Builders of arc-welding cells buy their robot arms as finished units and set them into cells of their own design. They need a six-axis welding robot arm that stands on the floor. The torch cable must run along the forearm's axis and out through the tool flange, because a cable outside snags on fixtures and shifts the wire at the torch. A four-roll wire feeder of about 4 kg rides on the arm, in line with the torch cable. Its case is at welding potential.

The arm works beside spatter, dust and moving fixtures, often for two shifts. It is lifted into the cell by crane. The cell builder's control cabinet holds the drives and the safety circuit, and joins the arm through one plug. After a power cut the arm must stay where it is with its load.

| Requirement | Target or limit |
|---|---|
| Volume | 300 a year |
| Payload | 15 kg, centred 100 mm beyond the flange |
| Reach, base axis to wrist centre | 1.45 m, to the nearest 10 mm |
| Speed | three main axes 180°/s, next two 360°/s, tool flange 500°/s |
| Range | base ±150°, wrist bend ±120° from straight, flange ±180° |
| Repeatability | ±0.1 mm |
| Power off | holds the payload in any pose |
| Way for the torch cable | 40 mm clear |
| Mass | 180 kg at most |
| Base with its socket, without plug | within 450 × 400 mm |
| Protection | IP54 |
| Supply | 200 V three-phase, 4 kVA |
| Floor | four M16 anchors on a 230 mm square |
| Tool face | eight M4 on a 64 mm circle, 4 mm pin hole at 32 mm radius |
| Plug | size 24B housing, EN 175301-801 |

**Design reasoning**

## What 15 kg at full stretch asks

The axes are J1 (base) to J6 (flange). J2 stands 160 mm ahead of J1, the lower arm is 600 mm long, and the wrist centre lies 670 mm ahead of J3 and 150 mm above it. Reach is 160 + 600 + √(670² + 150²) = 1,447 mm.

I estimate the lower arm at 20 kg, the elbow with feeder at 22, the forearm at 10 and the wrist at 4, without harness and torch cable. Stretched out level:

- J2: 9.81 × (15×1.54 + 4×1.37 + 10×1.06 + 22×0.66 + 20×0.27) = 580 N m
- J3: 9.81 × (15×0.94 + 4×0.77 + 10×0.46 + 22×0.06) = 227 N m
- J5: 9.81 × (15×0.255 + 4×0.09) = 41 N m. J4 carries this and the forearm's off-centre weight, about 42 N m.

J2 is the tight axis. A kilogram added at the wrist takes about 13 N m of the 20 to spare, and that decides much of what follows.

## Keeping the middle free for cables

| Choice | Alternative | Why it loses |
|---|---|---|
| J1 motor beside a hollow reducer | Motor on the J1 axis | It fills the axis, so the 25 mm harness would have to wrap round the turret through 340° |
| Wrist hung on one beam beside the J4 axis | Fork round the wrist | The second tine and bearing add mass where J2 has least to spare |
| Aluminium lower arm | Iron lower arm | About 15 kg more at 0.3 m adds 44 N m, which takes J2 past 600 |
| Split, sprung gear at J6 | Plain gear pair | 0.1 mm of backlash at 39.5 mm radius is 8.7 arcmin at the flange |

J4's bore is built up from the cable outwards: a 45 mm way, a sleeve of 49 mm, leads of up to 6 mm, a liner of 63/66 mm, then a reducer bore of 68 mm. That calls for a large-bore strain wave unit. J5 takes a flat hollow unit, so that the J6 drive can pass through it.

Between the bores the torch cable runs past the cover of the wrist motors, which stands 23 mm off the axis. J5 therefore has the same 200 W motor as J6, with a reducer of 100 to 1. A 300 W motor is 6 mm longer, and its cover would push a 40 mm cable 3 mm aside.

## Six drives against their loads

| Axis | Motor N m × ratio | Rated / peak N m | Static load N m | Motor rpm at rated speed |
|---|---|---|---|---|
| J1 | 5.1 × 122.5 = 625 | 490 / 1,200 | – | 4,290 at 210°/s |
| J2 | 5.1 × 141 = 719 | 600 / 1,500 | 580 | 4,935 at 210°/s |
| J3 | 2.4 × 126 = 302 | 245 / 610 | 227 | 4,410 at 210°/s |
| J4 | 1.91 × 85.7 = 164 | 44 / 110 | 42 | 6,000 at 420°/s |
| J5 | 0.64 × 100 = 64 | 45 / 107 | 41 | 6,000 at 360°/s |
| J6 | 0.64 × 27.9 = 17.8 | 15 / 36 | 0 on axis | 2,790 at 600°/s |

J1 to J3 use cycloidal reducers, whose own bearings carry the links. From everything beyond J2, J1's sees 580 + 9.81 × 71 × 0.16 = 691 N m of tilting, against 1,764. J4 and J5 run their motors at top speed. J5's belt and reducer take about 30%, so its motor lifts 64 × 0.7 = 45 N m, less than the 52 that the reducer is rated for.

Every motor has a brake. J2's holds 8 × 141 = 1,128 N m, J3's 3.2 × 126 = 403, J4's 2.2 × 85.7 = 189 and J5's 1.3 × 100 = 130.

The lower arm is held on J2 by fifteen M10 screws at 58 mm radius. At 60 N m each gives about 30 kN, so friction carries 0.15 × 15 × 30,000 × 0.058 = 3,900 N m.

## Stops

J1 stops 1.7° past ±170°, where a 20 mm pin meets a padded tongue. J2 and J3 stop on cap screws in buffers. J4 to J6 are limited by the controller only.

## Iron below the shoulder, aluminium above

| Pieces | Material | Process |
|---|---|---|
| Base, turret | ductile iron | sand cast, stress relieved, milled |
| Lower arm, elbow, gear case, forearm, wrist housing, belt cover, turret lid | A356 | sand cast, milled |
| J1 pinion and centre gear | 42CrMo4 at 340 HB | turned, seats ground, teeth hobbed last |
| J6 pinion shaft and gear halves | 16MnCr5 | turned, hobbed, case-hardened |
| Flange, cross shaft, stop pin | 42CrMo4 | turned |
| Cable tube, spacer; stop block; load ring | C45 | turned; milled; laser cut |
| Covers and plates | DC01, S235, 5052 | laser cut |
| Ring cover | 6061-T6 | laser cut, milled |
| Feeder bracket | S235 | laser cut, bent |
| Cable hood, motor hood, J4 belt cover | PC-ABS V0 | injection moulded |
| Guide sleeve; liner | acetal; 6061-T6 | turned |
| Insulator; cable guard | phenolic laminate; PA12 | milled; printed |
| J6 gear springs; battery board | spring steel; FR4 | coiled; etched and fitted with its components |

At 300 a year, sand casting suits these large cored shapes. It asks for about 1.5° of draft or more (2.5° on the lower arm) and about 3 mm of stock on milled faces. Motors, reducers, bearings, belts, seals, connectors and feeder are bought.

## A harness that twists and bows

All leads that go up the arm pass J1 in one bundle, free for 0.95 m between clamps, most of it looped under the deck. 170° over 0.95 m is 179° a metre. A 42 mm conduit then bows past J2 and J3. It bends to a 70 mm radius at the ends of travel, only 1.7 diameters, so it must be the highly flexible polyurethane kind. The wrist leads take a loose turn round the guide sleeve for J4's twist.

The feeder stands on 8 mm of phenolic laminate, and its screws sit in insulating bushes.

## Building it and getting back in

The turret is built with J1 and J2 drives, lowered onto the base and screwed from below. Lower arm, elbow, forearm and wrist follow outward, with the harness drawn in as they go on. The J4 pulley has no flanges, so it slides into a slack belt. The upright J6 shaft goes in after the wrist's screws, because it stands in front of two of them.

The encoder battery sits on its own door at the back, and the stop block comes off after two screws. Changing the J4 belt is slower: the guide sleeve must be drawn and the wrist connector parted. Three eye bolts, rated for 140 kg each, take the slings, with the arm folded back; none carries half of the 160 kg.

## Check against the brief

| Target | Verdict |
|---|---|
| 300 a year | the processes suit it; machine hours and foundry capacity are still to be worked out |
| 15 kg at 100 mm | missed until the lower arm's upper end is made heavier, since hard starts and stops could crack it. The torques must be worked out again from weighed parts: on estimated masses J2 carries 580 of 600 N m, J3 227 of 245, J4 42 of 44 and J5 41 of 45, and harness, torch cable and the lower arm's heavier end come on top |
| Reach 1.45 m | met, 1,447 mm |
| Speeds | met, 210°/s on the main axes, then 420, 360 and 600°/s; J5 has none to spare |
| Ranges | met, ±170°, ±135°, ±205° |
| Repeatability ±0.1 mm | to be tested |
| Holds with power off | met by the brakes, at 1.7 times the static load or more |
| 40 mm cable way | met, 45 mm in every bore; in the open stretch between them the motors' cover stands 23 mm off the axis |
| Mass 180 kg | 160 kg estimated, to be weighed with the lower arm's heavier end |
| Base 450 × 400 mm | met, 394 × 321 mm |
| IP54 | to be tested; the 0.2 mm gap round the guide sleeve at the elbow may need a seal |
| Two shifts beside spatter | not shown: the life of reducers, bearings and belts must be worked out for a real cycle; the plastic conduit and hoods may need a spatter jacket |
| 4 kVA | to be worked out, then tested on a real cycle; the motors' ratings add up to 4.95 kW, and above 4 kVA the drives must limit acceleration |
| Anchors, tool face, plug | met: 18 mm holes on a 230 mm square; eight M4 on 64 mm, 4 mm pin hole at 32 mm; 24B housing |

One change is not yet in the model: it still has the lighter section at the lower arm's upper end.

Weak spots, all still open:

- J2 to J5 have 3 to 9% of torque in hand, and J2's share must also carry the harness, the torch cable and the metal added to the lower arm. Heavier castings would cost payload. An axis that comes out over its rating needs a stronger reducer or motor, whichever limits it, or less weight beyond it.
- The bevel pair before the sprung gear keeps 0.05 mm of play, or 0.05 / 16 / 4.65 = 0.00067 rad (2.3 arcmin) at the flange. A torch tip 150 mm off the axis moves 0.1 mm by it. The buyer has yet to give the torch's offset; a large one needs a closer bevel mesh.
- The lower arm's upper end sees an estimated 110 MPa at J1's peak torque, still to be tested. This reverses at every hard start and stop, and sand-cast A356-T6 endures only about 60 MPa, so the arm could crack and drop its load. The upper end needs a heavier section, worked out for fatigue, before release; each kilogram there takes about 5 N m from J2.
- The conduit's tight bows need a life test; if it fails, they must be made wider.

design.py (build123d, millimetres) builds the pieces and their assembly, and ends with product, the parts list, where each made piece names the folder of its shop programs. Its other words: bodies: what moves as one, the first standing still; joins: how the copies of a body hold; joints: a tree, each at 0 in the pose drawn; couples: gears, screws, belts and cables; cables: drawn only; order: each copy with the way it comes from, and how far; show: about six seconds of the product at work; stands: false if it is held, hung or bolted down; mounted: what a wall, door or bench holds; yearly: how many are made in a year; spec: the ratings, loads, sizes and flows of such a product; drives: what moves each axis; tools: tool points with their payload; tolerances: datums, sizes and fits that matter, by piece. Part 1 of 5:

FILE: design.py
"""Six-axis hollow-arm welding robot, 15 kg payload, 1.45 m reach."""
import math
from bisect import bisect
from functools import cache
from itertools import accumulate
from types import SimpleNamespace

from build123d import *


class Sizes(SimpleNamespace):
    """The sizes of one unit."""
    __hash__ = object.__hash__


# ---------------------------------------------------------------- axes and pose
J2_X, J2_Z = 160, 400  # shoulder axis, ahead of J1 and above the floor
ARM_LENGTH = 600  # J2 to J3
J4_Z = 150  # forearm axis above J3
J5_X = 670  # wrist centre ahead of J3
FLANGE_Z = -155  # tool face below the wrist centre
LEAN, RISE = 34, 30  # the lower arm leans back, the forearm rises, the flange looks straight down
DRAFT, STOCK = 1.5, 3  # of the sand castings
BREAK = 0.3  # the mill breaks the cut edges that lie open to the hand by so much
SHUT_OFF = 3  # the open end of a moulding leans by so many degrees, for the mould's halves to shut along it

# Frames. Lower arm: x along it, y to its back, z outward. Elbow and forearm: x along J4. Wrist: z along J6.
ARM = Plane((J2_X, 0, J2_Z), (-math.sin(math.radians(LEAN)), 0, math.cos(math.radians(LEAN))), (0, -1, 0)).location
ELBOW = Pos((ARM * Pos(ARM_LENGTH, 0, 0)).position) * Rot(0, -RISE, 0)
FOREARM = ELBOW * Pos(0, 0, J4_Z)
WRIST = Pos((FOREARM * Pos(J5_X, 0, 0)).position)


# ---------------------------------------------------------------- sketching aids
# A place is given as (u, v) across an axis and w along it: across X that is (y, z), across Y (x, z), across Z (x, y).
# An outline is a list of circles (u, v, r) that it runs round, counter-clockwise; r is negative in an inside corner.
def spot(axis, u, v, w):
    return Vector(*{"X": (w, u, v), "Y": (u, w, v), "Z": (u, v, w)}[axis])


def polar(r, angle, about=(0, 0)):
    return about[0] + r * math.cos(math.radians(angle)), about[1] + r * math.sin(math.radians(angle))


def ring_of(pcd, count, first=0, about=(0, 0)):
    return [polar(pcd / 2, first + k * 360 / count, about) for k in range(count)]


def grid(us, vs):
    return [(u, v) for u in us for v in vs]


def corners(*points):
    """The outline of a polygon whose corners (u, v, radius) are rounded."""
    circles = []
    for a, b, c in zip(points[-1:] + points[:-1], points, points[1:] + points[:1]):
        into = math.atan2(b[1] - a[1], b[0] - a[0])
        turn = math.remainder(math.atan2(c[1] - b[1], c[0] - b[0]) - into, math.tau)
        r = math.copysign(b[2], turn) if len(b) > 2 else 0
        reach = r / math.cos(turn / 2)
        circles.append((b[0] - reach * math.sin(into + turn / 2), b[1] + reach * math.cos(into + turn / 2), r))
    return circles


def oblong(u0, u1, v0, v1, r):
    return corners((u0, v0, r), (u1, v0, r), (u1, v1, r), (u0, v1, r))


def grown(outline, by):
    return [(u, v, r + by) for u, v, r in outline]


def arcs(outline):
    """Start, middle, end, radius and sweep of the arc on each circle; straight tangents join them."""
    heads = [math.atan2(b[1] - a[1], b[0] - a[0]) + math.asin((a[2] - b[2]) / math.dist(a[:2], b[:2])) for a, b in zip(outline, outline[1:] + outline[:1])]
    found = []
    for (u, v, r), into, away in zip(outline, heads[-1:] + heads[:-1], heads):
        sweep = (away - into) % math.tau if r > 0 else -((into - away) % math.tau)
        found.append((*((u + r * math.sin(h), v - r * math.cos(h)) for h in (into, into + sweep / 2, away)), r, sweep))
    return found


def sketch(outline, place):
    """The face inside an outline; place turns (u, v) into a point."""
    if len(outline) == 1:
        (u, v, r), = outline
        centre = place(u, v)
        return Face(Wire.make_circle(r, Plane(centre, place(u + 1, v) - centre, (place(u + 1, v) - centre).cross(place(u, v + 1) - centre))))
    edges, found = [], arcs(outline)
    for (start, middle, end, r, _), after in zip(found, found[1:] + found[:1]):
        if abs(r) > 1e-6:
            edges.append(Edge.make_three_point_arc(place(*start), place(*middle), place(*end)))
        if math.dist(end, after[0]) > 1e-6:
            edges.append(Edge.make_line(place(*end), place(*after[0])))
    return Face(Wire(edges))


def prism(outline, axis, w0, w1):
    return Solid.extrude(sketch(outline, lambda u, v: spot(axis, u, v, w0)), spot(axis, 0, 0, w1 - w0))


def rod(d, w0, w1, axis="Z", at=(0, 0)):
    return prism([(*at, d / 2)], axis, w0, w1)


def turned(profile, axis="Z", at=(0, 0)):
    """A profile of corners (radius, w) or (radius, w, rounding), revolved."""
    face = sketch(corners(*profile), lambda r, w: spot(axis, at[0] + r, at[1], w))
    return Solid.revolve(face, 360, Axis(spot(axis, *at, 0), spot(axis, 0, 0, 1)))


def cushion(outline, axis, w0, w1, edge=0, draft=DRAFT):
    """An extrusion from w0 to w1 that narrows by its draft and has a rounded far edge."""
    face, way = sketch(outline, lambda u, v: spot(axis, u, v, w0)), spot(axis, 0, 0, w1 - w0)
    solid = Solid.extrude(face, way)
    solid = solid.draft([f for f in solid.faces() if abs(f.normal_at().dot(way)) < 1e-3], Plane(spot(axis, 0, 0, w0), z_dir=way), draft)
    return solid.fillet(edge, max(solid.faces(), key=lambda f: f.center().dot(way)).edges()) if edge else solid


def pillow(outline, axis, w0, w1, edge=0, parting=0, draft=DRAFT):
    """A cushion to each side of the parting."""
    return cushion(outline, axis, parting, w0, edge, draft).fuse(cushion(outline, axis, parting, w1, edge, draft))


def roof(axis, level, way, pull, reach=400):
    """All that lies beyond a face across the axis, which has draft to both sides of the parting."""
    ridge, out, along = spot(axis, 0, 0, level), spot(axis, 0, 0, way), spot(pull, 0, 0, reach)
    fall, across = out * reach * math.tan(math.radians(DRAFT)), out.cross(along)
    points = [ridge, ridge + along - fall, ridge + along + out * reach, ridge - along + out * reach, ridge - along - fall]
    return Solid.extrude(Face(Wire.make_polygon([p - across for p in points])), across * 2)


def blended(solid, r, near=()):
    """Adds a box or boss to the casting under construction, with a fillet along the joint, or along its runs near some points."""
    add(solid)
    joint = edges(Select.NEW)
    fillet([joint.sort_by_distance(p)[0] for p in near] or joint, r)


def facing(up, at=(0, 0), level=0):
    """A frame on a face across an axis, with its z along up."""
    axis = up[1]
    return Plane(spot(axis, *at, level), spot(axis, 1, 0, 0), spot(axis, 0, 0, 1 if up[0] == "+" else -1)).location


# ---------------------------------------------------------------- lofted bodies
def section(x, y0, y1, z0, z1, n, mid, slope):
    """The outline across X at x: y0 to y1 wide at height mid, z0 to z1 high. n (above, below): 2 an ellipse, 6 nearly square."""
    y, half, edges = (y0 + y1) / 2, (y1 - y0) / 2, []
    for high, power in zip((z1 - mid, z0 - mid), n):
        lean = min(slope * abs(high), 0.6 * half)
        turns = [k * math.pi / 400 for k in range(401)]
        rise = [abs(math.sin(t)) ** (2 / power) if 0 < k < 400 else 0 for k, t in enumerate(turns)]
        fine = [Vector(x, y + (half - lean * r) * math.copysign(abs(math.cos(t)) ** (2 / power), math.cos(t)), mid + high * r) for t, r in zip(turns, rise)]
        run = [0, *accumulate((b - a).length for a, b in zip(fine, fine[1:]))]
        spots = [(bisect(run, s := run[-1] * k / 16) - 1, s) for k in range(1, 16)]
        points = [fine[0], *(fine[i] + (fine[i + 1] - fine[i]) * ((s - run[i]) / (run[i + 1] - run[i])) for i, s in spots), fine[-1]]
        ways = [Vector(0, -lean, way * high).normalized() * (run[-1] / 16) for way in (1, -1)]
        edges.append(Edge.make_spline(points, ways, parameters=list(range(17)), scale=False))
    return Wire(edges)


def closed(row, depth, how):
    """Rows that close an end over depth: a barrel about "z", or "flat" with an edge of that radius."""
    x, y0, y1, z0, z1, n, mid = row
    y, rows = (y0 + y1) / 2, []
    for f in (0.12, 0.2, 0.3, 0.4, 0.5, 0.6, 0.7, 0.8, 0.87, 0.93, 0.97, 0.99, 1):
        fy, fz, edge = (f, 1 - (1 - f) ** 4 * 1.3, 0) if how == "z" else (1, 1, abs(depth) * (1 - f))
        rows.append((x + depth * (1 - math.sqrt(1 - f * f)), y + (y0 - y) * fy + edge, y + (y1 - y) * fy - edge, mid + (z0 - mid) * fz + edge, mid + (z1 - mid) * fz - edge, n, mid))
    return rows


def even(rows):
    """Rows at even steps, on curves that pass through the given ones and never overshoot them."""
    flat = [(*r[:5], *r[5], r[6]) for r in rows]
    steps = [math.hypot(b[0] - a[0], max(abs(v - u) for u, v in zip(a[1:5], b[1:5]))) for a, b in zip(flat, flat[1:])]
    rates = [[(v - u) / h for u, v in zip(a, b)] for a, b, h in zip(flat, flat[1:], steps)]
    slopes = [rates[0], *([2 * p * q / (p + q) if p * q > 0 else 0 for p, q in zip(a, b)] for a, b in zip(rates, rates[1:])), rates[-1]]
    out, count = [], min(max(round(sum(steps) / 15), 20), 40)
    for i in range(count):
        s, k = i * sum(steps) / (count - 1), 0
        while k < len(steps) - 1 and s > steps[k]:
            s, k = s - steps[k], k + 1
        t, h = s / steps[k], steps[k]
        r = [(1 + 2 * t) * (1 - t) ** 2 * a + t * (1 - t) ** 2 * h * p + t * t * (3 - 2 * t) * b + t * t * (t - 1) * h * q for a, b, p, q in zip(flat[k], flat[k + 1], slopes[k], slopes[k + 1])]
        out.append((*r[:5], (r[5], r[6]), r[7]))
    return out


def body(rows, start=None, end=None, draft=DRAFT, at=Plane.XY):
    """A smooth solid along X through rows (x, y0, y1, z0, z1, n, mid); start and end: (depth, how) closes that end."""
    rows = (closed(rows[0], *start) if start else rows[:1]) + rows[1:-1] + (closed(rows[-1], -end[0], end[1])[::-1] if end else rows[-1:])
    rows = even(rows)
    near = [(rows[max(k - 1, 0)], rows[min(k + 1, len(rows) - 1)]) for k in range(len(rows))]
    steep = [min(math.hypot(1, max(abs(b[1] - a[1]), abs(b[2] - a[2])) / (b[0] - a[0])), 4) for a, b in near]
    return Solid.make_loft([at * section(*r, math.tan(math.radians(draft)) * s) for r, s in zip(rows, steep)])


# ---------------------------------------------------------------- machined features
PITCH = {3: 0.5, 4: 0.7, 5: 0.8, 6: 1, 8: 1.25, 10: 1.5, 12: 1.75, 16: 2, 20: 2.5}  # ISO metric coarse
TAP_DRILL = {3: 2.5, 4: 3.3, 5: 4.2, 6: 5, 8: 6.8, 10: 8.5, 12: 10.2, 20: 17.5}
CLEAR = {3: 3.4, 4: 4.5, 5: 5.5, 6: 6.6, 8: 9, 10: 11, 16: 18}
HEAD = {3: 5.5, 4: 7, 5: 8.5, 6: 10, 8: 13, 10: 16, 12: 18, 16: 24, 20: 30}  # ISO 4762
POINT, LEAD, SLIP, SINK = 140, 0.5, 0.04, 2.3  # drill point, lead-in chamfer, play off a spigot, countersink over thread


class Side:
    """The features that are cut into the piece under construction from one side. Levels are coordinates along that axis."""

    def __init__(self, up):
        self.up, self.axis, self.out, self.features = up, up[1], 1 if up[0] == "+" else -1, []

    def cut(self, solids, **feature):
        self.features.append(feature)
        add(solids, mode=Mode.SUBTRACT)

    def round(self, profile, at):
        return turned([(0, profile[0][1]), *profile, *([(0, profile[-1][1])] if profile[-1][0] else [])], self.axis, at)

    def mouth(self, d, top, lead):
        return [(d / 2 + lead, top + self.out * 0.01), (d / 2 + lead, top), (d / 2, top - self.out * lead)] if lead else [(d / 2, top)]

    def point(self, d, level):
        return [(d / 2, level), (0, level - self.out * d / 2 / math.tan(math.radians(POINT / 2)))]

    def face(self, name, outline, top, level, band=0):
        """An open flat; band: only so wide a rim of the outline has metal."""
        self.cut(prism(outline, self.axis, level, top), kind="face", name=name, outline=outline, top=top, floor=level, band=band)

    def pocket(self, name, outline, top, floor, band=0):
        self.cut(prism(outline, self.axis, floor, top), kind="pocket", name=name, outline=outline, top=top, floor=floor, band=band)

    def bore(self, name, d, top, floor, at=(0, 0), cored=0, lead=0):
        """A round recess; cored: the diameter that is open already. One with a lead-in is a fit."""
        self.cut(self.round([*self.mouth(d, top, lead), (d / 2, floor)], at), kind="bore", name=name, d=d, top=top, floor=floor, at=at, cored=cored, lead=lead)

    def spigot(self, name, d, outer, top, floor, at=(0, 0), lead=0):
        """The flat round a boss of diameter d, out to outer."""
        inner = [(d / 2 - lead, top), (d / 2, top - self.out * lead)] if lead else [(d / 2, top)]
        self.cut(turned([*inner, (d / 2, floor), (outer / 2, floor), (outer / 2, top)], self.axis, at), kind="spigot", name=name, d=d, outer=outer, top=top, floor=floor, at=at, lead=lead)

    def slot(self, name, d, spots, top, floor):
        """Slots as wide as their cutter, each between two places in turn."""
        self.cut([prism([(*a, d / 2), (*b, d / 2)], self.axis, floor, top) for a, b in zip(spots[::2], spots[1::2])], kind="slot", name=name, d=d, spots=spots, top=top, floor=floor)

    def spotface(self, name, d, spots, top, floor):
        self.cut([rod(d, floor, top, self.axis, p) for p in spots], kind="spotface", name=name, d=d, spots=spots, top=top, floor=floor)

    def drill(self, name, d, spots, top, floor):
        self.cut([self.round([(d / 2, top), *self.point(d, floor)], p) for p in spots], kind="drill", name=name, d=d, spots=spots, top=top, floor=floor)

    def ream(self, name, d, spots, top, floor):
        pilot, below = d - 0.2, floor - self.out
        self.cut([self.round([*self.mouth(d, top, 0.3), (d / 2, floor), (pilot / 2, floor), *self.point(pilot, below)], p) for p in spots], kind="ream", name=name, d=d, spots=spots, top=top, floor=floor, pilot=pilot, below=below)

    def tap(self, name, m, spots, top, depth):
        floor, core = top - self.out * depth, TAP_DRILL[m]
        below = floor - self.out * 3 * PITCH[m]
        self.cut([self.round([(m / 2, top), (m / 2, floor), (core / 2, floor), *self.point(core, below)], p) for p in spots], kind="tap", name=name, d=m, spots=spots, top=top, floor=floor, pilot=core, below=below)


def machined(part, *sides, **data):
    """The piece, with the features that its programs are written from."""
    part.sides, part.data = sides, Sizes(**data)
    return part


def broken(*points):
    """A profile of corners (radius, z); a third figure chamfers that corner."""
    profile = []
    for before, corner, after in zip(points[-1:] + points[:-1], points, points[1:] + points[:1]):
        steps = [(to, corner[2] / math.dist(corner[:2], to[:2])) for to in (before, after)] if len(corner) > 2 else [(corner, 0)]
        profile += [(corner[0] + (to[0] - corner[0]) * f, corner[1] + (to[1] - corner[1]) * f) for to, f in steps]
    return profile


def revolved(*points):
    """Adds a turned body about Z to the piece under construction."""
    profile = broken(*points)
    revolve(Face(Wire.make_polygon([(r, 0, z) for r, z in profile])), Axis.Z)
    return profile


def drilled(d, spots, z0, z1):
    add([rod(d, z0, z1, "Z", p) for p in spots], mode=Mode.SUBTRACT)


def plate(outline, thickness, holes=(), windows=(), tapped=(), sunk=(), pitch=0):
    """A flat piece of sheet on z = 0. holes: (diameter, places); tapped and sunk: (thread, places); pitch: that of its threads, if they are fine."""
    with BuildPart() as sheet:
        extrude(sketch(outline, Vector), amount=thickness, dir=(0, 0, 1))
        for d, spots in (*holes, *tapped):
            with Locations(*spots):
                Hole(d / 2, 2 * thickness)
        for m, spots in sunk:
            with Locations(*[(*p, thickness) for p in spots]):
                CounterSinkHole(CLEAR[m] / 2, SINK * m / 2, 2 * thickness, 90)
        for window in windows:
            extrude(sketch(window, Vector), amount=thickness, dir=(0, 0, 1), mode=Mode.SUBTRACT)
    return machined(sheet.part, outline=outline, thickness=thickness, holes=holes, windows=windows, tapped=tapped, sunk=sunk, pitch=pitch)


def involute(module, teeth, backlash, ratio=1):
    """Half a 20 degree tooth as (radius, angle), from the root to the tip; ratio widens the pitch circle of a bevel gear."""
    pitch = module * teeth * ratio / 2
    base, root, tip = pitch * math.cos(math.radians(20)), pitch - 1.25 * module, pitch + module
    rolled = lambda r: math.tan(a := math.acos(min(base / r, 1))) - a
    half = (math.pi * module / 2 - backlash * module) / (2 * pitch) + rolled(pitch)
    return [(r, half - rolled(r)) for r in sorted({root, max(base, root), pitch, tip})]


def gear_sketch(module, teeth, z, backlash):
    """The outline of a spur gear with a tooth on +x."""
    flank, step, edges = involute(module, teeth, backlash), math.tau / teeth, []
    at = lambda r, a: Vector(r * math.cos(a), r * math.sin(a), z)
    for k in range(teeth):
        up, down = [at(r, k * step - a) for r, a in flank], [at(r, k * step + a) for r, a in flank]
        for side in (up, down):
            edges += [Edge.make_three_point_arc(*side[-3:]), *([Edge.make_line(*side[:2])] if len(side) > 3 else [])]
        edges.append(Edge.make_three_point_arc(up[-1], at(flank[-1][0], k * step), down[-1]))
        edges.append(Edge.make_three_point_arc(down[0], at(flank[0][0], (k + 0.5) * step), at(flank[0][0], (k + 1) * step - flank[0][1])))
    return Face(Wire(edges))


def cut_teeth(module, teeth, z0, z1, backlash):
    """Takes the tooth gaps out of the blank under construction."""
    add(rod(module * (teeth + 4), z0, z1).cut(Solid.extrude(gear_sketch(module, teeth, z0, backlash), (0, 0, z1 - z0))), mode=Mode.SUBTRACT)
    return module, teeth, z0, z1, backlash


# ---------------------------------------------------------------- bought drives: sizes of units of their class
# Servo motors: square flange, screw circle and size, spigot, shaft, rotor, and the lengths of stator, brake and encoder.
LARGE = Sizes(square=100, corner=134, flange=12, pcd=115, m=8, spigot=95, pilot=6, shaft=19, reach=40, key=6, rotor=58, stator=92, brake=34, encoder=39, cap=76, plug=16, cord=1.5)
MEDIUM = Sizes(square=80, corner=106, flange=8, pcd=90, m=6, spigot=70, pilot=6, shaft=16, reach=35, key=5, rotor=43, stator=70, brake=32, encoder=26, cap=0, plug=13, cord=1.5)
SMALL = Sizes(square=60, corner=80, flange=6, pcd=70, m=4, spigot=50, pilot=3, shaft=11, reach=30, key=0, rotor=32, stator=42, brake=18, encoder=14, cap=0, plug=9, cord=0)
J4_SERVO = Sizes(**vars(SMALL) | {"shaft": 14, "key": 5, "stator": 74})  # a longer motor of the small frame
SHIM, ZERO_PIN = 0.3, 4  # shims as drawn; the reamed holes by which each axis is set to zero
MOTOR_O_RING, SHAFT_FLAT, KEYWAY = 2.2, 1, {4: 1.8, 5: 2.3, 6: 2.8}  # DIN 6885 keys
GRIP, PRESS, SNUG = 0.015, 0.01, 0.01  # to the middle of an M7 seat; m5 journals and the shanks of pins; play off a ground seat that centres a gear
RUN, O_RING_Z, J1_O_RING = 0.05, -8, 130  # play inside a bought unit; the O-rings on the reducers
# Solid cycloidal reducers, z = 0 at the seat of the flange: body from back to front, output face at out. Grease passes through by three ways, along the crankshafts.
J2_UNIT = Sizes(ratio=141, flange=193, thick=18, pcd=177, count=16, m=8, body=160, back=-22, front=37, output=140, out=42, circle=58, out_m=10, group=5, step=20, dowel=8, cord=3, motor=LARGE, seat=-15, ways=60, way=14)
J3_UNIT = Sizes(ratio=126, flange=133, thick=16, pcd=123, count=12, m=5, body=113, back=-18, front=37, output=94, out=42, circle=37, out_m=8, group=3, step=26, dowel=6, cord=2, motor=MEDIUM, seat=-19, ways=46, way=6)
CASE_SEAT, OUTPUT_FACE, HUB_FACE, HUB_GAP, SCREW_SEAT = 56, 98, 84, 2, 112  # out from the middle plane, at J2 and J3
# Hollow cycloidal reducer of J1, at its heights above the floor.
J1_UNIT = Sizes(ratio=32.5, seat=68, carrier=150, case=75, body=182, flange=222, under=102, over=122, top=136, input=142, pilot=60, bore=54, cord=3)
J1_CARRIER_SCREWS, J1_DOWEL, J1_WAY, J1_WAY_D = ring_of(120, 9), polar(60, 20), (-12, 57), 8
J1_CASE_SCREWS, J1_GEAR_SCREWS = ring_of(208, 8, 22.5), ring_of(80, 6)
# Strain wave units, sealed and greased for life, z = 0 at the seat of the flange. Both are series made for hollow arms: the usual hollow units pass no torch cable at J4, and are too long for the tip of the forearm.
J4_UNIT = Sizes(ratio=50, flange=158, thick=12, pcd=147, m=5, sunk=0, body=132, back=-26, front=23, output=108, out=28, input=88, end=-30, bore=68, shaft=74, pilot=0, recess=72, cord=2)
J5_UNIT = Sizes(ratio=100, flange=95, thick=8, pcd=84, m=3, sunk=3.2, body=74, back=-16, front=8, output=62, out=10, input=34, end=-18, bore=16, shaft=20, pilot=28, recess=16, cord=1.5)
PINS = {"J1": (8, 12, 12), "J2": (J2_UNIT.dowel, 10, 10), "J3": (J3_UNIT.dowel, 10, 10), "J4": (6, 7, 9), "J5": (4, 5, 7), "Gear case": (5, 9, 8)}  # diameter, shank, head
# The spur gears of J1 are of bar that is quenched and tempered to 340 HB. Their teeth are cut last, on the ground seats, so that no quench moves them.
BACKLASH, J6_BACKLASH = 0.025, 0.05  # of the module: off each gear that is finished last, and off the spur gears of J6, which are case-hardened after hobbing

# ---------------------------------------------------------------- base
BASE_R, BASE_TOP, FOOT, FOOT_HALF, BASE_WALL = 149, 140, 19, 139, 10
ANCHORS = grid((-115, 115), (-115, 115))
BOX_BACK, BOX_HALF, BOX_TOP = -213, 82, 136
CLAMP_X, CLAMP_SEAT, CLAMP_SCREWS, CLAMP_FOOT = -137, 50, (-20, 20), 3
TRUNK_D, TRUNK_HEIGHT, UPPER_BUNDLE, BUNDLE_HEIGHT = 25, 22, 22, 30  # diameter, and height over a clamp's seat: of all leads through J1, and of those that go on up the arm
CUP_FLOOR, DECK_PLUGS, CUP_DRAIN = 66, ring_of(208, 6, 30), (0, 70)
J1_OUTLET, J1_OUTLET_SEAT, J1_WAY_RING, FACE_SQUEEZE = (J1_WAY[0], 59), 145, (10, 2), 0.25  # the old grease leaves J1 under its reducer; bore and cord of the O-ring there
# J1 stops when a pin in the turret meets the padded tongue of a block, which is screwed from outside into a notch of the base.
# The tongue bears the drive's peak torque, and bends at 2100 N m, before pin or reducer come to harm. The block comes off after two screws, to be looked at or changed
STOP_BLOCK = Sizes(seat=150, flange=12, half=52, plug=20, root=138, tongue=5, tip=116, under=114, top=138, fillet=5.5, pad=3)
STOP_SCREWS = grid((-40, 40), [(STOP_BLOCK.under + STOP_BLOCK.top) / 2])
DECK_UNDER, TUBE_D, TUBE_BORE, TUBE_TOP, TUBE_FLANGE = 52, 50, 44, 188, 4
TUBE_FOOT, TUBE_O_RING, TUBE_CORD, EARTH_R, EARTH_ANGLE, PANEL_EARTH, LUG_T = 30, 24, 2, 70, 220, (30, 70), 0.8
TUBE_SCREWS, EDGE_BUSH, EDGE_BUSH_DEPTH = ring_of(66, 4, 45), 46, 7
BOTTOM_SCREWS, BOTTOM_SEAT, BOTTOM_R, TAIL_HALF, TAIL_BACK = ring_of(258, 4, 45) + grid([-170], (-67, 67)), 9, 141, 76, BOX_BACK + 4
PANEL, PANEL_T, PANEL_SCREWS = oblong(-71, 71, 10, 127, 5), 4, grid((-64.5, 64.5), (17, 74, 120))
SOCKET_Z, SOCKET_BACK, SOCKET_FLANGE, POWER_MODULES, SIGNAL_MODULES = 45, 22, 5, -20, 35
SOCKET_WINDOW, SOCKET_SCREWS = oblong(-56, 56, -17.5, 17.5, 2), grid((-65, 65), (-16, 16))  # the cut-out and screws of a size 24B housing, EN 175301-801
DOOR_Z, DOOR_SCREWS, BOARD_SCREWS, STANDOFF_D, STANDOFF = 95, grid((-52, 52), (-14, 14)), grid((-38, 38), (-12, 12)), 4.2, 8
BOARD, BOARD_T, BOARD_PLUG, HOLDER_PEGS = (86, 34), 1.6, (24, -11), [(-23.3, 12), (23.3, 0)]

# ---------------------------------------------------------------- turret
TURRET_UNDER, TURRET_R, TURRET_RIM, LID_SEAT, SIDE_FACE, UPRIGHT_FACE, BARREL_R = 143, 148, 171, 271, -160, -81, 111
J1_MODULE, J1_PINION, J1_WHEEL, J1_MOTOR_SEAT = 1.5, 26, 98, 178
J1_PINION_Z, J1_WHEEL_Z, J1_WIDTH, PILOT, J1_GEAR_SEAT, J1_HUB, J1_SET_SCREW = 146.5, 146, 11, 3, 9.5, 16, 19
J1_MOTOR = (0, J1_MODULE * (J1_PINION + J1_WHEEL) / 2)
J1_BEARING, J1_BEARING_Z, J1_SEAL, J1_SEAL_Z = (60, 78, 10), 159, (TUBE_D, 72, 8), 170
SIDE_BOX = corners((-152, 146, 14), (139, 146, 14), (139, 226, 14), (89, 226, 20), (22, 262, 20), (-72, 262, 14), (-86, 226, 14), (-152, 226, 14))
SIDE_OPENING = corners((-128, 168, 8), (115, 168, 8), (115, 204, 8), (82, 204, 20), (16, 239, 10), (-54, 239, 10), (-70, 204, 20), (-128, 204, 8))
SIDE_SCREWS = [(-137, 160), (2, 160), (124, 160), (124, 212), (0, 248), (-63, 248), (-137, 212)]
SIDE_PLUG, BLANK_THREAD, BARREL_PLUG = (-36, 215), 16, (-71, J2_Z)  # the first shuts a spare way into the cable room; the last, the hole by which J2 is checked for leaks
UPRIGHT = [(65, 178, 20), (178, 178, 18), (395, 170, -195), (J2_X, J2_Z, BARREL_R), (60.5, 324, -12), (59, 296, 14)]
UPRIGHT_FLOOR = 167  # of the room in the upright, whose side overhangs the nose of the rim
LID = [(-7, -122.5, 12), (-7, 16, 12), (-66, 40, -12), (-90, 83.5, 12), (0, 0, 134)]
LID_OPENING = [(-19, -110.6, 8), (-19, 6, 8), (-76, 30, -16), (-100, 51, 8), (0, 0, 120)]
LID_DOME, LID_T = (-58, -42), 5
LID_SCREWS = [(-3, -122), (-3, 20), (-70, 21), (-88, 88), polar(127, 180), polar(127, 235)]
# The robot is hoisted by three equal slings, 1 m long, on three level eyes. Its lower arm then stands 55 degrees back, and the forearm is folded right over behind it:
# the centre of mass lies 45 inside every side of the eyes' triangle, and less than 30 above it.
EYES = [(-110, -100), (-110, 100), (22, -28)]
TURRET_GROMMET, TURRET_HOLE, GROMMET_SEAT, J1_NIPPLE = (104, 58), 36, 221, (0, 152, 168)
TURRET_DECK, TURRET_CLAMP_R, TURRET_CLAMP_ANGLE, TURRET_CLAMP_SEAT, TURRET_EARTH = 170, 86, 235, 216, (-86, -8)
TURRET_LEADS = [(8, polar(4.5, 150)), (8, polar(4.5, 330)), (4, polar(6.5, 240)), (4, polar(6.5, 60))]  # diameter and place in the grommet
J2_INLET, J3_INLET = (J2_X, J2_Z - 62), (0, -48.5)  # of grease, on the motor's side
J1_STOP, STOP_PIN = (0, -124), Sizes(d=20, shank=32, length=60, tight=0.04)
WASHERS = {6: (12, 6.4, 1.6), 8: (16, 8.4, 1.6), 10: (20, 10.5, 2), 12: (24, 13, 2.5), 20: (37, 21, 3)}  # ISO 7089
BUFFERS = {12: 28, 20: 44}  # a stop of J2 or J3 is a cap screw on a washer, in a buffer of this diameter
# With the lower arm upright and the forearm level, a pin passes through both zero holes of J1, of J2 and of J3; a gauge with two pins bridges those of J4, J5 and J6.
J1_ZERO, J2_ZERO, J3_ZERO = (-162, 0), polar(103, 15), polar(72.5, 160)  # those of J2 and J3 from their hubs, along the lower arm
MARK_D, MARK_LENGTH, J2_MARK, J3_MARK, J5_MARK = 5, 16, polar(BARREL_R - 1.5, 35, (J2_X, J2_Z)), (77, 0), (J5_X + 53, 0)  # the witness marks on both barrels and on the forearm's tip
CONDUIT_D, HOLDER_OFFSET, HOLDER_HALF, HOLDER_T, HOLDER_SCREWS = 42, 28, 26, 16, (-18, 18)
TURRET_HOLDER, TURRET_HOLDER_ANGLE = (50, 234), 62

# ---------------------------------------------------------------- lower arm: rows of x, half width, inner and outer face
ARM_PARTING, ARM_DRAFT, ARM_COVER_SEAT, ARM_WALL, COVER_T = 104, 2.5, 186, 8, 2
ARM_DRAINS, ARM_EARTH = grid((136, 432), (-14, 14)), (100, 0)
# The grease that has passed J2 or J3 gathers in a shallow chamber of the arm's seat, inside an O-ring (bore, cord), and leaves by a plug in the hub.
J2_CHAMBER, J3_CHAMBER, J2_OUTLET, J3_OUTLET = (83, 2.5), (54, 2), polar(36, 227), polar(18, 227, (ARM_LENGTH, 0))
ARM_ROWS = [(-101, 100, 83, 125), (10, 100, 83, 136), (60, 91, 83, 160), (112, 77, 85, 190), (220, 67, 92, 191), (330, 63, 94, 191), (452, 64, 91, 190), (510, 68, 86, 168), (560, 74, 83, 145), (595, 76, 83, 135), (677, 76, 83, 125)]
ARM_ROOM_ROWS = [(72, 79, 93, 152), (112, 68, 94, 176), (220, 58, 100, 178), (330, 55, 102, 176), (440, 55, 100, 176), (492, 58, 97, 164)]
# Under the cover each recess ends in a half round, where the twist of J1 passes into the closed box
LOWER_RECESS = [(0, 0, 77), (128, -76, -40), (140, 0, 36), (128, 76, -40)]
UPPER_RECESS = [(ARM_LENGTH, 0, 55), (450, 76, -40), (400, 0, 30), (450, -76, -40)]
ARM_COVER, ARM_COVER_SCREWS, ARM_HOLDERS = oblong(118, 448, -54, 54, 6), grid((128, 285, 438), (-46, 46)), (146, 418)
J2_STOPS, J3_STOP, ARM_STOP_SEAT = [polar(180, 3), polar(138, 30)], polar(100, 195, (ARM_LENGTH, 0)), 84  # J2 forward and back
ARM_STOPS = [*[(p, 20, 22, 130) for p in J2_STOPS], (J3_STOP, 12, 15, 116)]  # place, thread, radius and end of the boss

# ---------------------------------------------------------------- elbow and J4
ELBOW_R, ELBOW_BACK, ELBOW_FRONT, ELBOW_UNDER, SHELF, PAD_FACE = 78, 40, 190, 34, 78, -82
NECK = [(0, 0, 68), (108, -6, -38), (150, 75, 30), (150, 150, 30), (85, 150, 40), (-8, 103, -22), (-52, 68, 13)]
J3_LUG, KNOCK_OUTS, ELBOW_EARTH = [*[(*polar(100, a), 12) for a in (20, 78)], (0, 0, -ELBOW_R - 5)], ring_of(J3_UNIT.pcd + 2, 3, 225), (48.5, 0)
PAD, PAD_WINDOW = oblong(99, 188, 95, 195, 10), oblong(120, 168, 116, 176, 10)
HOOD_SCREWS, HOOD_SEAT, HOOD_OUT, HOOD_FLANGE, HOOD_WALL = [(108, 187), (179, 187), (108, 104), (171, 104)], PAD_FACE - COVER_T, -152, 3, 2.5
HOOD_PILLARS, PILLAR_FLOOR = [(193, 120), (206, 168), (251, 160), (252, 82)], 4  # wells, whose screws go into nuts in the hood's plate
# The conduit's holder stands on the hood's steel plate, and fills a notch in the hood. It is so turned that the conduit runs along the lower arm's flank when the elbow is folded.
HOOD_HOLDER, HOOD_HOLDER_ANGLE, HOOD_DRAFT, HOOD_EDGE = (192, 77), 5, 3, 6
HOOD_MOUTH = polar(HOLDER_T / 2, HOOD_HOLDER_ANGLE + 180, HOOD_HOLDER)
HOOD = corners((*polar(34, HOOD_HOLDER_ANGLE - 90, HOOD_MOUTH), 7), (266, 58, 14), (266, 175, 14), (204, 182, 26), (116, 180, 16), (116, 114, 16), (*polar(38, HOOD_HOLDER_ANGLE + 90, HOOD_MOUTH), 6))
HOOD_PLATE = grown(HOOD, 1.5)[:3] + corners((264, 178), (190, 195, 20), (99, 195, 10), (99, 95, 10), (180, 95, 6), (185, 44))[1:5]
HOOD_CLAMP, WRIST_PLUG_AT, WRIST_PLUG_SIZE, WRIST_PLUG_SCREWS = (230, 109), (181, 147), (26, 28, 26), grid([-2], (-20, 20))
HATCH, HATCH_OPENING, HATCH_SCREWS = oblong(111, 187, -36, 36, 5), oblong(125, 168, -22, 22, 8), grid((118, 149, 180), (-29, 29))
SHELF_SCREWS, ELBOW_GROMMET, ELBOW_HOLE, ELBOW_GROMMET_SEAT = grid((-51, -30), (-28, -9)), (84, J4_Z), 32, 74
ELBOW_LEADS = [(d, polar(7, 72 * k)) for k, d in enumerate((6.5, 4, 5, 3, 3))]
J4_BELT, J4_TAKE_UP, J4_SEAT = Sizes(teeth=128, driver=56, driven=96), 1.5, 247
J4_FACE = J4_SEAT + J4_UNIT.out
J4_R, LOBE_HALF, LOBE_UNDER, LOBE_TOP, LOBE_FRONT, LOBE_WALL = 80.5, 46, ELBOW_UNDER - J4_Z, -67.5, 228, 2
# Six long screws through the reducer's flange hold the gear case on the elbow. The motor hangs on a plate of its own, which slides on the elbow's face under the belt cover:
# with that off, the belt is seen and tensioned. To change it, the guide sleeve is drawn and the wrist connector parted; it then comes out backward, and through the window under the cable hood.
J4_DRIVE_SCREWS, J4_CASE_SCREWS = ([polar(J4_UNIT.pcd / 2, a) for a in angles] for angles in ((0, 60, 120, 180, 210, 330), (30, 90, 150, 240, 270, 300)))
J4_COVER_SCREWS = grid((-38.5, 38.5), [-108.5])
J4_DOWELS, J4_PLATE_SCREWS, J4_PULLEY_SCREWS = ring_of(146, 2, 15), grid((-38, 38), (-76, -89)), ring_of(80, 8)
J4_NOTCH_FLOOR, J4_INPUT, ELBOW_ZERO, ROOT_ZERO = 225, J4_SEAT + J4_UNIT.end, (0, -112), (15, -41)
SLEEVE_FLANGE, SLEEVE_BACK, LINER_LENGTH, LINER_SEAT, TIE_X, TIE_W = 4, ELBOW_BACK - 5, 80, 2.2, 164, 7.6
TORCH_BORE, SLEEVE_D, SLEEVE_SCREWS, LINER_D, LINER_BORE, LINER_FLANGE = 45, 49, ring_of(60, 2, 90), 66, 63, 76
WRIST_LEADS = [(d, polar((SLEEVE_D + d) / 2 + 0.3, 180 + a)) for d, a in ((4, 20), (6, 7), (6, -7), (4, -20))]  # diameter and place on the sleeve
BRACKET_T, INSULATOR_T, FEEDER_SCREWS = 5, 8, grid((-182, -96), (-16, 16))
BRACKET, BUSH_D, BUSH_FLANGE_D, BUSH_FLANGE, BUSH_REACH = Sizes(half=36, radius=5, depth=24, tongue=-80), 9, 22, 3, 4
FEEDER_WASHER = (17, 6.4, 3)  # DIN 7349
FEEDER = Sizes(back=-195, front=-20, half=30, under=SHELF + BRACKET_T + INSULATOR_T, top=178, knobs=(-180, -58), motor=(-110, 132))

# ---------------------------------------------------------------- forearm and belts
ROOT_R, ROOT_FRONT, BEAM_OUT, BEAM_IN, LEDGE, MOTOR_HOOD_SEAT, MOTOR_HOOD_IN, BELT_COVER_OUT, TIP_R = 60, 295, -112, -78, -100, -52, -23, -137, 52
BEAM = [(305, -48, 14), (428, 240, 300), (596, -121, -80), (J5_X, 0, TIP_R), (596, 121, -80), (476, -145, 200), (305, 48, 14), (390, 0, 100)]
BELT_COVER_SCREWS = [(305, 48), (305, -48), (500, 44), (500, -44), (660, 43), (660, -43), (714, 0)]
ROOT_SCREWS, ROOT_DOWEL = [polar(44, side + a) for side in (0, 180) for a in (-49, -32, 0, 32, 49)], polar(44, 270)
MOTOR_HOOD = corners((303.5, -43, 6), (339, -43, 1), (339, -58, 6), (452, -56, 6), (452, 54, 6), (339, 54, 6), (339, 43, 1), (303.5, 43, 6))
SNOUT_HALF = 16
SNOUT, SNOUT_WAY = oblong(ROOT_FRONT, 309, -SNOUT_HALF, SNOUT_HALF, 1), oblong(ROOT_FRONT - 5, 312, 2 - SNOUT_HALF, SNOUT_HALF - 2, 1)
MOTOR_HOOD_SCREWS = grid((352, 436), (-48.5, 47.5))
BELT_PITCH, BELT_W, BELT_LAND, PULLEY_W, PULLEY_HUB, PULLEY_SCREW, J6_WEB = 3, 9, 0.38, 12, 10, 9.5, -125  # 3GT
J5_BELT = Sizes(teeth=211, driver=40, driven=40, y=-110)
J6_BELT = Sizes(teeth=255, driver=20, driven=60, y=-123)
MOTOR_PLATE_T, BELT_TAKE_UP, MOTOR_PLATE_SCREWS = 4, 3, grid((-18, 18), (-38.5, 38.5))
J5_SEAT, J5_PULLEY_SCREWS, BEAM_ZERO = BEAM_IN - J5_UNIT.thick, ring_of(26, 4, 45), (600, 0)

# ---------------------------------------------------------------- wrist
WRIST_FACE, WRIST_IN, WRIST_R, RING_R, RING_TOP, RING_UNDER, RING_COVER_T = J5_SEAT + J5_UNIT.out, -28, 42, 55, -88, -122, 9
WRIST_SCREWS, WRIST_DOWEL, LOAD_RING_T = ring_of(46, 8, 22.5), polar(23, 45), 2
J6_MODULE, J6_PINION, J6_WHEEL, BEVEL_MODULE, BEVEL_PINION, BEVEL_WHEEL = 1, 17, 79, 1, 16, 32
J6_SHAFT = (0, -J6_MODULE * (J6_PINION + J6_WHEEL) / 2)
J6_BEARING, J6_BEARING_Z, J6_SEAL, NECK_SEAL, GEAR_ROOF = (70, 86, 8), -120, (75, 83, 5), (50, 58, 4), -95
B608, B688, CROSS_BEARING_Y = (8, 22, 7), (8, 16, 5), -82
# Both bearings of the upright shaft lie in one bore, which is cut in the same set-up as the seat of the flange's bearing; the upper one hangs on its flange (diameter, thickness).
NA4901, F6901, F6901_FLANGE, UPPER_BEARING_Z = (12, 24, 13), (12, 24, 6), (26.5, 1.5), -32
PULLEY_TAPER, PULLEY_KEY, PULLEY_KEY_Y, PULLEY_KEY_FLOOR = 0.1, 2, (-123.5, -117.5), 2.7  # the J6 pulley is drawn onto a taper of 1 in 10
CROSS_SEAL, CROSS_SEAL_Y, PILOT_END, PILOT_RECESS = (10, 16, 4), -101, CROSS_BEARING_Y - 0.2, 6 + SHIM
J6_GEAR_Z, J6_WIDTH, RING_GEAR_SEAT, RING_COVER_SEAT, BEVEL_WIDTH = J6_BEARING_Z + J6_BEARING[2] + 1, 12, 4.5, 4.5, 5.5
# The wheel of J6 is a scissor gear. Three springs of 61 N lie between its halves and turn the thin one against the other with 5.7 N m, so that each bears on one flank of the pinion;
# they yield to the errors of teeth and centres, which take 0.06 of the 0.1 of backlash. A torque that overcomes them is borne by the thick half.
RING_GEAR_TOP, COUNTER_T, SCISSOR_R, SPRING_ANGLES, SHOULDER_ANGLES = 9, 4.2, 31, (0, 120, 240), (60, 180, 300)
SPRING = Sizes(wire=1, outer=5, coils=7, free=14.7, fitted=12, level=RING_GEAR_TOP - 0.5, play=0.1, travel=0.3)
SHOULDER = Sizes(d=4, length=6, m=3, thread=7, neck=2.2, neck_length=1.5, head=7, high=3, seat=7.3)  # the screws that keep the thin half down, with 0.1 of play
TAKE_UP = math.degrees(1.8 * J6_BACKLASH / J6_WHEEL)  # each half stands turned by so much
BEVEL_CAP, BEVEL_FLOOR, TOP_CAP, TOP_CAP_SEAT, WHEEL_KEY, KEY_Z, KEY_FLOOR, WHEEL_WASHER = 56, -67, 28, 33, 4, (-21, -9), -3.5, 2
NOSE_END, PINION_PIN, WHEEL_FACE = 17.5, 22, 6.5  # from the cones' apex
HUB_VENT, HUB_VENT_SEAT, RING_VENT, HUB_ZERO, RING_ZERO = (20.5, -53), 31, (0, -50), (20, -29), (0, -66)
BEVEL_ROOM, CAP_T = 27.2, 4  # radius
RING_COVER_SCREWS = [*(polar(49.5, a) for a in (30, 90, 150, 210, 330)), (-27, -63), (27, -63)]
WRIST_COVER, WRIST_COVER_T, WRIST_COVER_SCREWS, GREASE_PLUG, PLUG_PITCH = oblong(-33, 33, -90, -38, 5), 6, grid((-27, 27), (-84, -44)), (14, -58), 1
GUARD_SCREWS, GUARD_T = [polar(37, a) for a in (10, 90, 170)], 6
FLANGE_D, TOOL_RECESS, TOOL_SCREWS, TOOL_PIN, RING_GEAR_SCREWS = 82, 57, ring_of(64, 8, 22.5), (32, 0), ring_of(60, 6, 30)


def motor_screws(motor, about=(0, 0)):
    return ring_of(motor.pcd, 4, 45, about)


def case_screws(unit, about=(0, 0)):
    count = getattr(unit, "count", 12)
    return ring_of(unit.pcd, count, 0, about)


def output_screws(unit, about=(0, 0)):
    """Three groups, between the reducer's crankshafts."""
    return [polar(unit.circle, group + unit.step * (k - (unit.group - 1) / 2), about) for group in (60, 180, 300) for k in range(unit.group)]


def shifted(spots, du, dv):
    return [(u + du, v + dv, *rest) for u, v, *rest in spots]


def turned_by(spots, angle):
    return [(*polar(math.hypot(u, v), math.degrees(math.atan2(v, u)) + angle), *rest) for u, v, *rest in spots]


def gland_depth(ring):
    """Of the recess for an O-ring (bore, cord) between two faces."""
    return (1 - FACE_SQUEEZE) * ring[1]


def holder_screws(at, angle):
    return [polar(side, angle + 90, at) for side in HOLDER_SCREWS]


def belt_span(belt):
    """Distance between the pulleys for a stock belt."""
    r1, r2 = (n * BELT_PITCH / math.tau for n in (belt.driver, belt.driven))
    span = straight = belt.teeth * BELT_PITCH / 2 - math.pi * (r1 + r2) / 2
    for _ in range(5):
        slant = math.asin((r1 - r2) / span)
        span = (straight - slant * (r1 - r2)) / math.cos(slant)
    return span


HOOD_CLAMP_SCREWS, HOOD_HOLDER_SCREWS = shifted(grid(CLAMP_SCREWS, [0]), *HOOD_CLAMP), holder_screws(HOOD_HOLDER, HOOD_HOLDER_ANGLE)
HOOD_NUTS = HOOD_CLAMP_SCREWS + HOOD_PILLARS
TURRET_HOLDER_SCREWS, ARM_HOLDER_SCREWS = holder_screws(TURRET_HOLDER, TURRET_HOLDER_ANGLE), grid(ARM_HOLDERS, HOLDER_SCREWS)
J5_MOTOR_X, J6_MOTOR_X = J5_X - belt_span(J5_BELT), J5_X - belt_span(J6_BELT)
J4_MOTOR, J4_BELT_X = (0, -belt_span(J4_BELT)), J4_INPUT - PULLEY_W / 2
TURRET_CLAMP_SCREWS, PLUG_SCREWS, MAIN_SOCKET_SCREWS = turned_by(grid([TURRET_CLAMP_R], CLAMP_SCREWS), TURRET_CLAMP_ANGLE), shifted(WRIST_PLUG_SCREWS, *WRIST_PLUG_AT), shifted(SOCKET_SCREWS, 0, SOCKET_Z)


# ---------------------------------------------------------------- castings: each is a skin less its rooms, then machined
# Before they are machined the iron ones are stress relieved, and the aluminium ones heat treated to T6.
@cache
def base_skin():
    low, inner = -STOCK, BASE_R - BASE_WALL
    with BuildPart() as skin:
        add(turned([(0, low), (BASE_R, low), (BASE_R - 3.5, BASE_TOP + STOCK), (0, BASE_TOP + STOCK)]))
        blended(cushion(oblong(BOX_BACK - 6, -60, -BOX_HALF, BOX_HALF, 12), "Z", low, BOX_TOP, 6), 5)
        blended(cushion(oblong(-FOOT_HALF, FOOT_HALF, -FOOT_HALF, FOOT_HALF, 24), "Z", low, FOOT + 2, 4), 4)
        add([cushion(oblong(x - 16, x + 16, 120, STOP_BLOCK.seat + 7.5, 7), "Z", low, BASE_TOP + STOCK) for x, _ in STOP_SCREWS])  # ribs under the stop block
        # cup for the reducer, with a rib over the grease outlet
        cup = turned([(0, 75), (84, 75), (86, CUP_FLOOR, 3), (inner - 3.5, CUP_FLOOR, 6), (inner - 1, BASE_TOP + STOCK), (0, BASE_TOP + STOCK)])
        add(cup.cut(cushion(oblong(J1_WAY[0] - 7, J1_WAY[0] + 7, 78, 146, 5), "Z", 60, CUP_FLOOR + 4, 2)), mode=Mode.SUBTRACT)
        add(turned([(0, 40), (20, 40), (22, 80), (0, 80)]), mode=Mode.SUBTRACT)
    return skin.part


@cache
def base_room():
    """The cable room under the deck and in the connector box."""
    low, inner = -STOCK, BASE_R - BASE_WALL
    with BuildPart() as room:
        add(turned([(0, low), (inner, low), (inner - 1.5, DECK_UNDER + 3, 6), (78, DECK_UNDER + 3, 3), (76, DECK_UNDER - STOCK), (0, DECK_UNDER - STOCK)]))
        add([cushion(oblong(BOX_BACK + 7, -105, -73, 73, 10), "Z", low, DECK_UNDER, 4), cushion(oblong(BOX_BACK + 8, -146, -72, 72, 10), "Z", low, BOX_TOP - 9, 4)])
        add([cushion([(x, y, 9), (1.12 * x, 1.12 * y, 14)], "Z", 60, BOTTOM_SEAT - STOCK) for x, y in BOTTOM_SCREWS[:4]], mode=Mode.SUBTRACT)
        add([cushion([(x, y, 8), (x, 1.2 * y, 11)], "Z", 26, BOTTOM_SEAT - STOCK) for x, y in BOTTOM_SCREWS[4:]], mode=Mode.SUBTRACT)
        add(cushion(oblong(CLAMP_X - 8, CLAMP_X + 8, -28, 28, 5), "Z", 60, CLAMP_SEAT - STOCK), mode=Mode.SUBTRACT)
        add(cushion(oblong(J1_WAY[0] - 9, J1_WAY[0] + 9, 66, 146, 5), "Z", 60, DECK_UNDER - STOCK - 1, 2), mode=Mode.SUBTRACT)
    return room.part

def make_base():
    under, top, back, left = Side("-Z"), Side("+Z"), Side("-X"), Side("+Y")
    with BuildPart() as base:
        add(base_skin())
        add(base_room(), mode=Mode.SUBTRACT)
        under.face("floor face", oblong(BOX_BACK - 10, BASE_R + 2, -BASE_R - 2, STOP_BLOCK.seat + 10, 30), -STOCK, 0)
        under.bore("seat of the bottom plate", 2 * BOTTOM_R + 1, 0, BOTTOM_SEAT, cored=230)
        under.pocket("seat of its tail", oblong(TAIL_BACK - 0.5, -100, -TAIL_HALF - 0.5, TAIL_HALF + 0.5, 10.5), 0, BOTTOM_SEAT)
        under.bore("deck", 160, DECK_UNDER - STOCK - 1, DECK_UNDER, cored=38)
        under.tap("bottom plate", 5, BOTTOM_SCREWS, BOTTOM_SEAT, 10)
        under.tap("cable tube and earth", 4, [*TUBE_SCREWS, polar(EARTH_R, EARTH_ANGLE)], DECK_UNDER, 9)
        under.pocket("seat of the harness clamp", oblong(CLAMP_X - 14, CLAMP_X + 14, -36, 36, 10.5), CLAMP_SEAT - STOCK, CLAMP_SEAT)
        under.tap("harness clamp", 4, grid([CLAMP_X], CLAMP_SCREWS), CLAMP_SEAT, 9)
        under.bore("cable tube", J1_UNIT.bore + 0.4, DECK_UNDER, 76, cored=38)
        top.face("rim", [(0, 0, BASE_R + 16)], BASE_TOP + STOCK, BASE_TOP, band=34)
        top.bore("pad", 176, 75, J1_UNIT.seat + 4, cored=TUBE_D)
        top.bore("seat of the J1 reducer", J1_UNIT.carrier, J1_UNIT.seat + 4, J1_UNIT.seat, cored=TUBE_D, lead=LEAD)
        top.drill("reducer screws", CLEAR[10], J1_CARRIER_SCREWS, J1_UNIT.seat, DECK_UNDER - 1)
        top.ream("dowel", 8, [J1_DOWEL], J1_UNIT.seat, DECK_UNDER - 1)
        top.spotface("O-ring of the grease way", J1_WAY_RING[0] + 2 * J1_WAY_RING[1], [J1_WAY], J1_UNIT.seat, J1_UNIT.seat - gland_depth(J1_WAY_RING))
        top.drill("grease way", J1_WAY_D, [J1_WAY], J1_UNIT.seat, J1_OUTLET[1])
        top.pocket("notch of the stop block", oblong(-STOP_BLOCK.plug - 0.1, STOP_BLOCK.plug + 0.1, 120, 162, 8.5), BASE_TOP, STOP_BLOCK.under - 0.3)
        top.spotface("anchor heads", 26, ANCHORS, FOOT + 7, FOOT)
        top.drill("anchor holes", CLEAR[16], ANCHORS, FOOT, -1)
        top.tap("deck plugs", 8, DECK_PLUGS, CUP_FLOOR, 14)  # the mill holds the casting by these holes
        top.ream("zero of J1", ZERO_PIN, [J1_ZERO], BOX_TOP, BOX_TOP - 5)
        left.pocket("seat of the stop block", oblong(-66, 66, STOP_BLOCK.under - 6, BASE_TOP + 12, 10.5), STOP_BLOCK.seat + 6, STOP_BLOCK.seat)
        left.tap("stop block", 10, STOP_SCREWS, STOP_BLOCK.seat, 17)
        left.drill("drain of the cup", 8, [CUP_DRAIN], BASE_R, 128)
        left.spotface("seat of the grease plug", 14, [J1_OUTLET], BASE_R, J1_OUTLET_SEAT)
        left.drill("grease outlet", TAP_DRILL[10], [J1_OUTLET], J1_OUTLET_SEAT, J1_WAY[1])
        left.tap("grease outlet", 10, [J1_OUTLET], J1_OUTLET_SEAT, 13)
        back.face("connector face", oblong(-BOX_HALF - 2, BOX_HALF + 2, -2, BOX_TOP + 2, 2), BOX_BACK - 6, BOX_BACK)
        back.pocket("window", oblong(-58, 58, 22, 116, 9), BOX_BACK, BOX_BACK + 13, band=60)
        back.tap("connector plate", 5, PANEL_SCREWS, BOX_BACK, 17)
        back.drill("room of the socket's screws", 5, MAIN_SOCKET_SCREWS, BOX_BACK, BOX_BACK + 3)
    return machined(base.part, under, top, back, left)


@cache
def turret_skin():
    with BuildPart() as skin:
        add(turned([(0, 130), (TURRET_RIM, 130), (TURRET_RIM, 162, 5), (TURRET_R + 3, 167, 8), (TURRET_R, 266, 6), (0, 270)]).cut(roof("Z", TURRET_UNDER - 6, -1, "Y")))
        add(rod(233, 110, 150).cut(roof("Z", J1_UNIT.over - 5.5, -1, "Y")))
        add(pillow(corners((-200, 100), (200, 100), (200, 224), (88, 224, 20), (-20, 282), (-200, 282)), "Y", -180, 180), mode=Mode.INTERSECT)
        add(rod(400, SIDE_FACE - STOCK, -180, "Y", (0, 150)), mode=Mode.SUBTRACT)
        blended(pillow(SIDE_BOX, "Y", SIDE_FACE - STOCK, 8, 5), 5, [(137, -60, 190)])
        add(pillow(UPRIGHT, "Y", UPRIGHT_FACE, 7, 6))
        add(cushion([(J2_X, J2_Z, BARREL_R - 3.5)], "Y", UPRIGHT_FACE + 10, -HUB_FACE - STOCK))
        add(pillow(oblong(120, 216, 147, 172, 9), "Y", -72, 6, 5))  # nose of the rim
        blended(pillow(oblong(185, 224, 208, 227, 7), "Y", UPRIGHT_FACE + 1, 4, 3), 4)  # lug that stops J2
        add(prism(grown(LID, 2), "Z", 255, LID_SEAT + STOCK))
        for x, y in EYES[:2]:
            ends = sorted([(x, y, 14), (x, 0.6 * y, 17)], key=lambda c: c[1])
            add(prism(ends, "Z", 212, LID_SEAT + STOCK).cut(roof("Z", 211, -1, "Y")))
        add(pillow(oblong(0, 70, 230, LID_SEAT + STOCK, 4), "Y", EYES[2][1] - 15, 6, 3))  # bridge of the front eye
        add(cushion(oblong(-66, 66, J1_MOTOR_SEAT + 2, 320, 12), "Y", TURRET_RIM + 4, 36, 6), mode=Mode.SUBTRACT)  # bay of the J1 motor
    return skin.part


@cache
def turret_rooms():
    """The cable room with the gear room under it, and the bore of J2."""
    with BuildPart() as room:
        add(turned([(0, 153), (TURRET_R - 6, 153, 5), (TURRET_R - 8, 259, 5), (0, 259)]))
        add(pillow(corners((-200, 100), (200, 100), (200, 215), (86, 215, 20), (-20, 272), (-200, 272)), "Y", -180, 180), mode=Mode.INTERSECT)
        add(cushion(grown(SIDE_BOX, -8), "Y", 0, SIDE_FACE + 16))
        add(cushion(corners((66, UPRIGHT_FLOOR, 8), (186, UPRIGHT_FLOOR, 8), (194, 240, 30), (214, 308, 8), (160, 296, 80), (96, 312, 8), (62, 290, 8)), "Y", -3, UPRIGHT_FACE + 7, 4))
        add(prism(LID_OPENING, "Z", 250, LID_SEAT + STOCK))
        add(cushion(SIDE_OPENING, "Y", SIDE_FACE - STOCK, -130))
        add(turned([(0, 140), (110, 140), (100, TURRET_DECK, 6), (58, TURRET_DECK, 6), (46, 186, 4), (0, 186)]), mode=Mode.SUBTRACT)  # deck
        add(cushion([(*J1_STOP, 20)], "Z", TURRET_UNDER, TURRET_UNDER + STOP_PIN.shank + 6, 3), mode=Mode.SUBTRACT)
        add(cushion(turned_by(oblong(TURRET_CLAMP_R - 8, TURRET_CLAMP_R + 8, -28, 28, 6), TURRET_CLAMP_ANGLE), "Z", TURRET_DECK - 4, TURRET_CLAMP_SEAT + STOCK), mode=Mode.SUBTRACT)  # post of the harness clamp
        add(cushion(oblong(-74, 74, 140, 320, 12), "Y", TURRET_RIM + 4, 28, 8), mode=Mode.SUBTRACT)
        add(turned([(0, 110), (87.5, 110), (87, 134, 3), (76, 134, 3), (75, 155.5, 3), (25, 155.5, 3), (23, 190), (0, 190)]))
    bore = turned([(0, -90), (95, -90), (94, -CASE_SEAT - STOCK, 3), (77, -CASE_SEAT - STOCK, 3), (76, -35, 3), (20, -35), (20, J2_UNIT.seat + STOCK), (66, J2_UNIT.seat + STOCK, 3), (67, 10), (0, 10)], "Y", (J2_X, J2_Z))
    return room.part, bore


def motor_seat(side, motor, at, level, wall, through):
    """Spigot, shaft hole and screws of a servo motor. The threads are blind, so that no grease passes the O-ring."""
    side.bore("motor spigot", motor.spigot, level, level - side.out * (motor.pilot + 1), at, lead=LEAD)
    side.bore("way of the shaft", through, level - side.out * (motor.pilot + 1), level - side.out * wall, at)
    side.tap("motor screws", motor.m, motor_screws(motor, at), level, 10)


def reducer_seat(side, unit, at):
    """Face, recess, spigot and screws of a solid cycloidal reducer."""
    side.face("hub face", [(*at, unit.flange / 2 + 18)], -HUB_FACE - STOCK, -HUB_FACE, band=26)
    side.bore("recess for the reducer's flange", unit.flange + 3, -HUB_FACE, -CASE_SEAT, at, cored=unit.body - 12)
    side.bore("reducer spigot", unit.body, -CASE_SEAT, -CASE_SEAT - unit.back + 2, at, cored=30, lead=1)
    side.tap("reducer screws", unit.m, case_screws(unit, at), -CASE_SEAT, 2 * unit.m + 2)
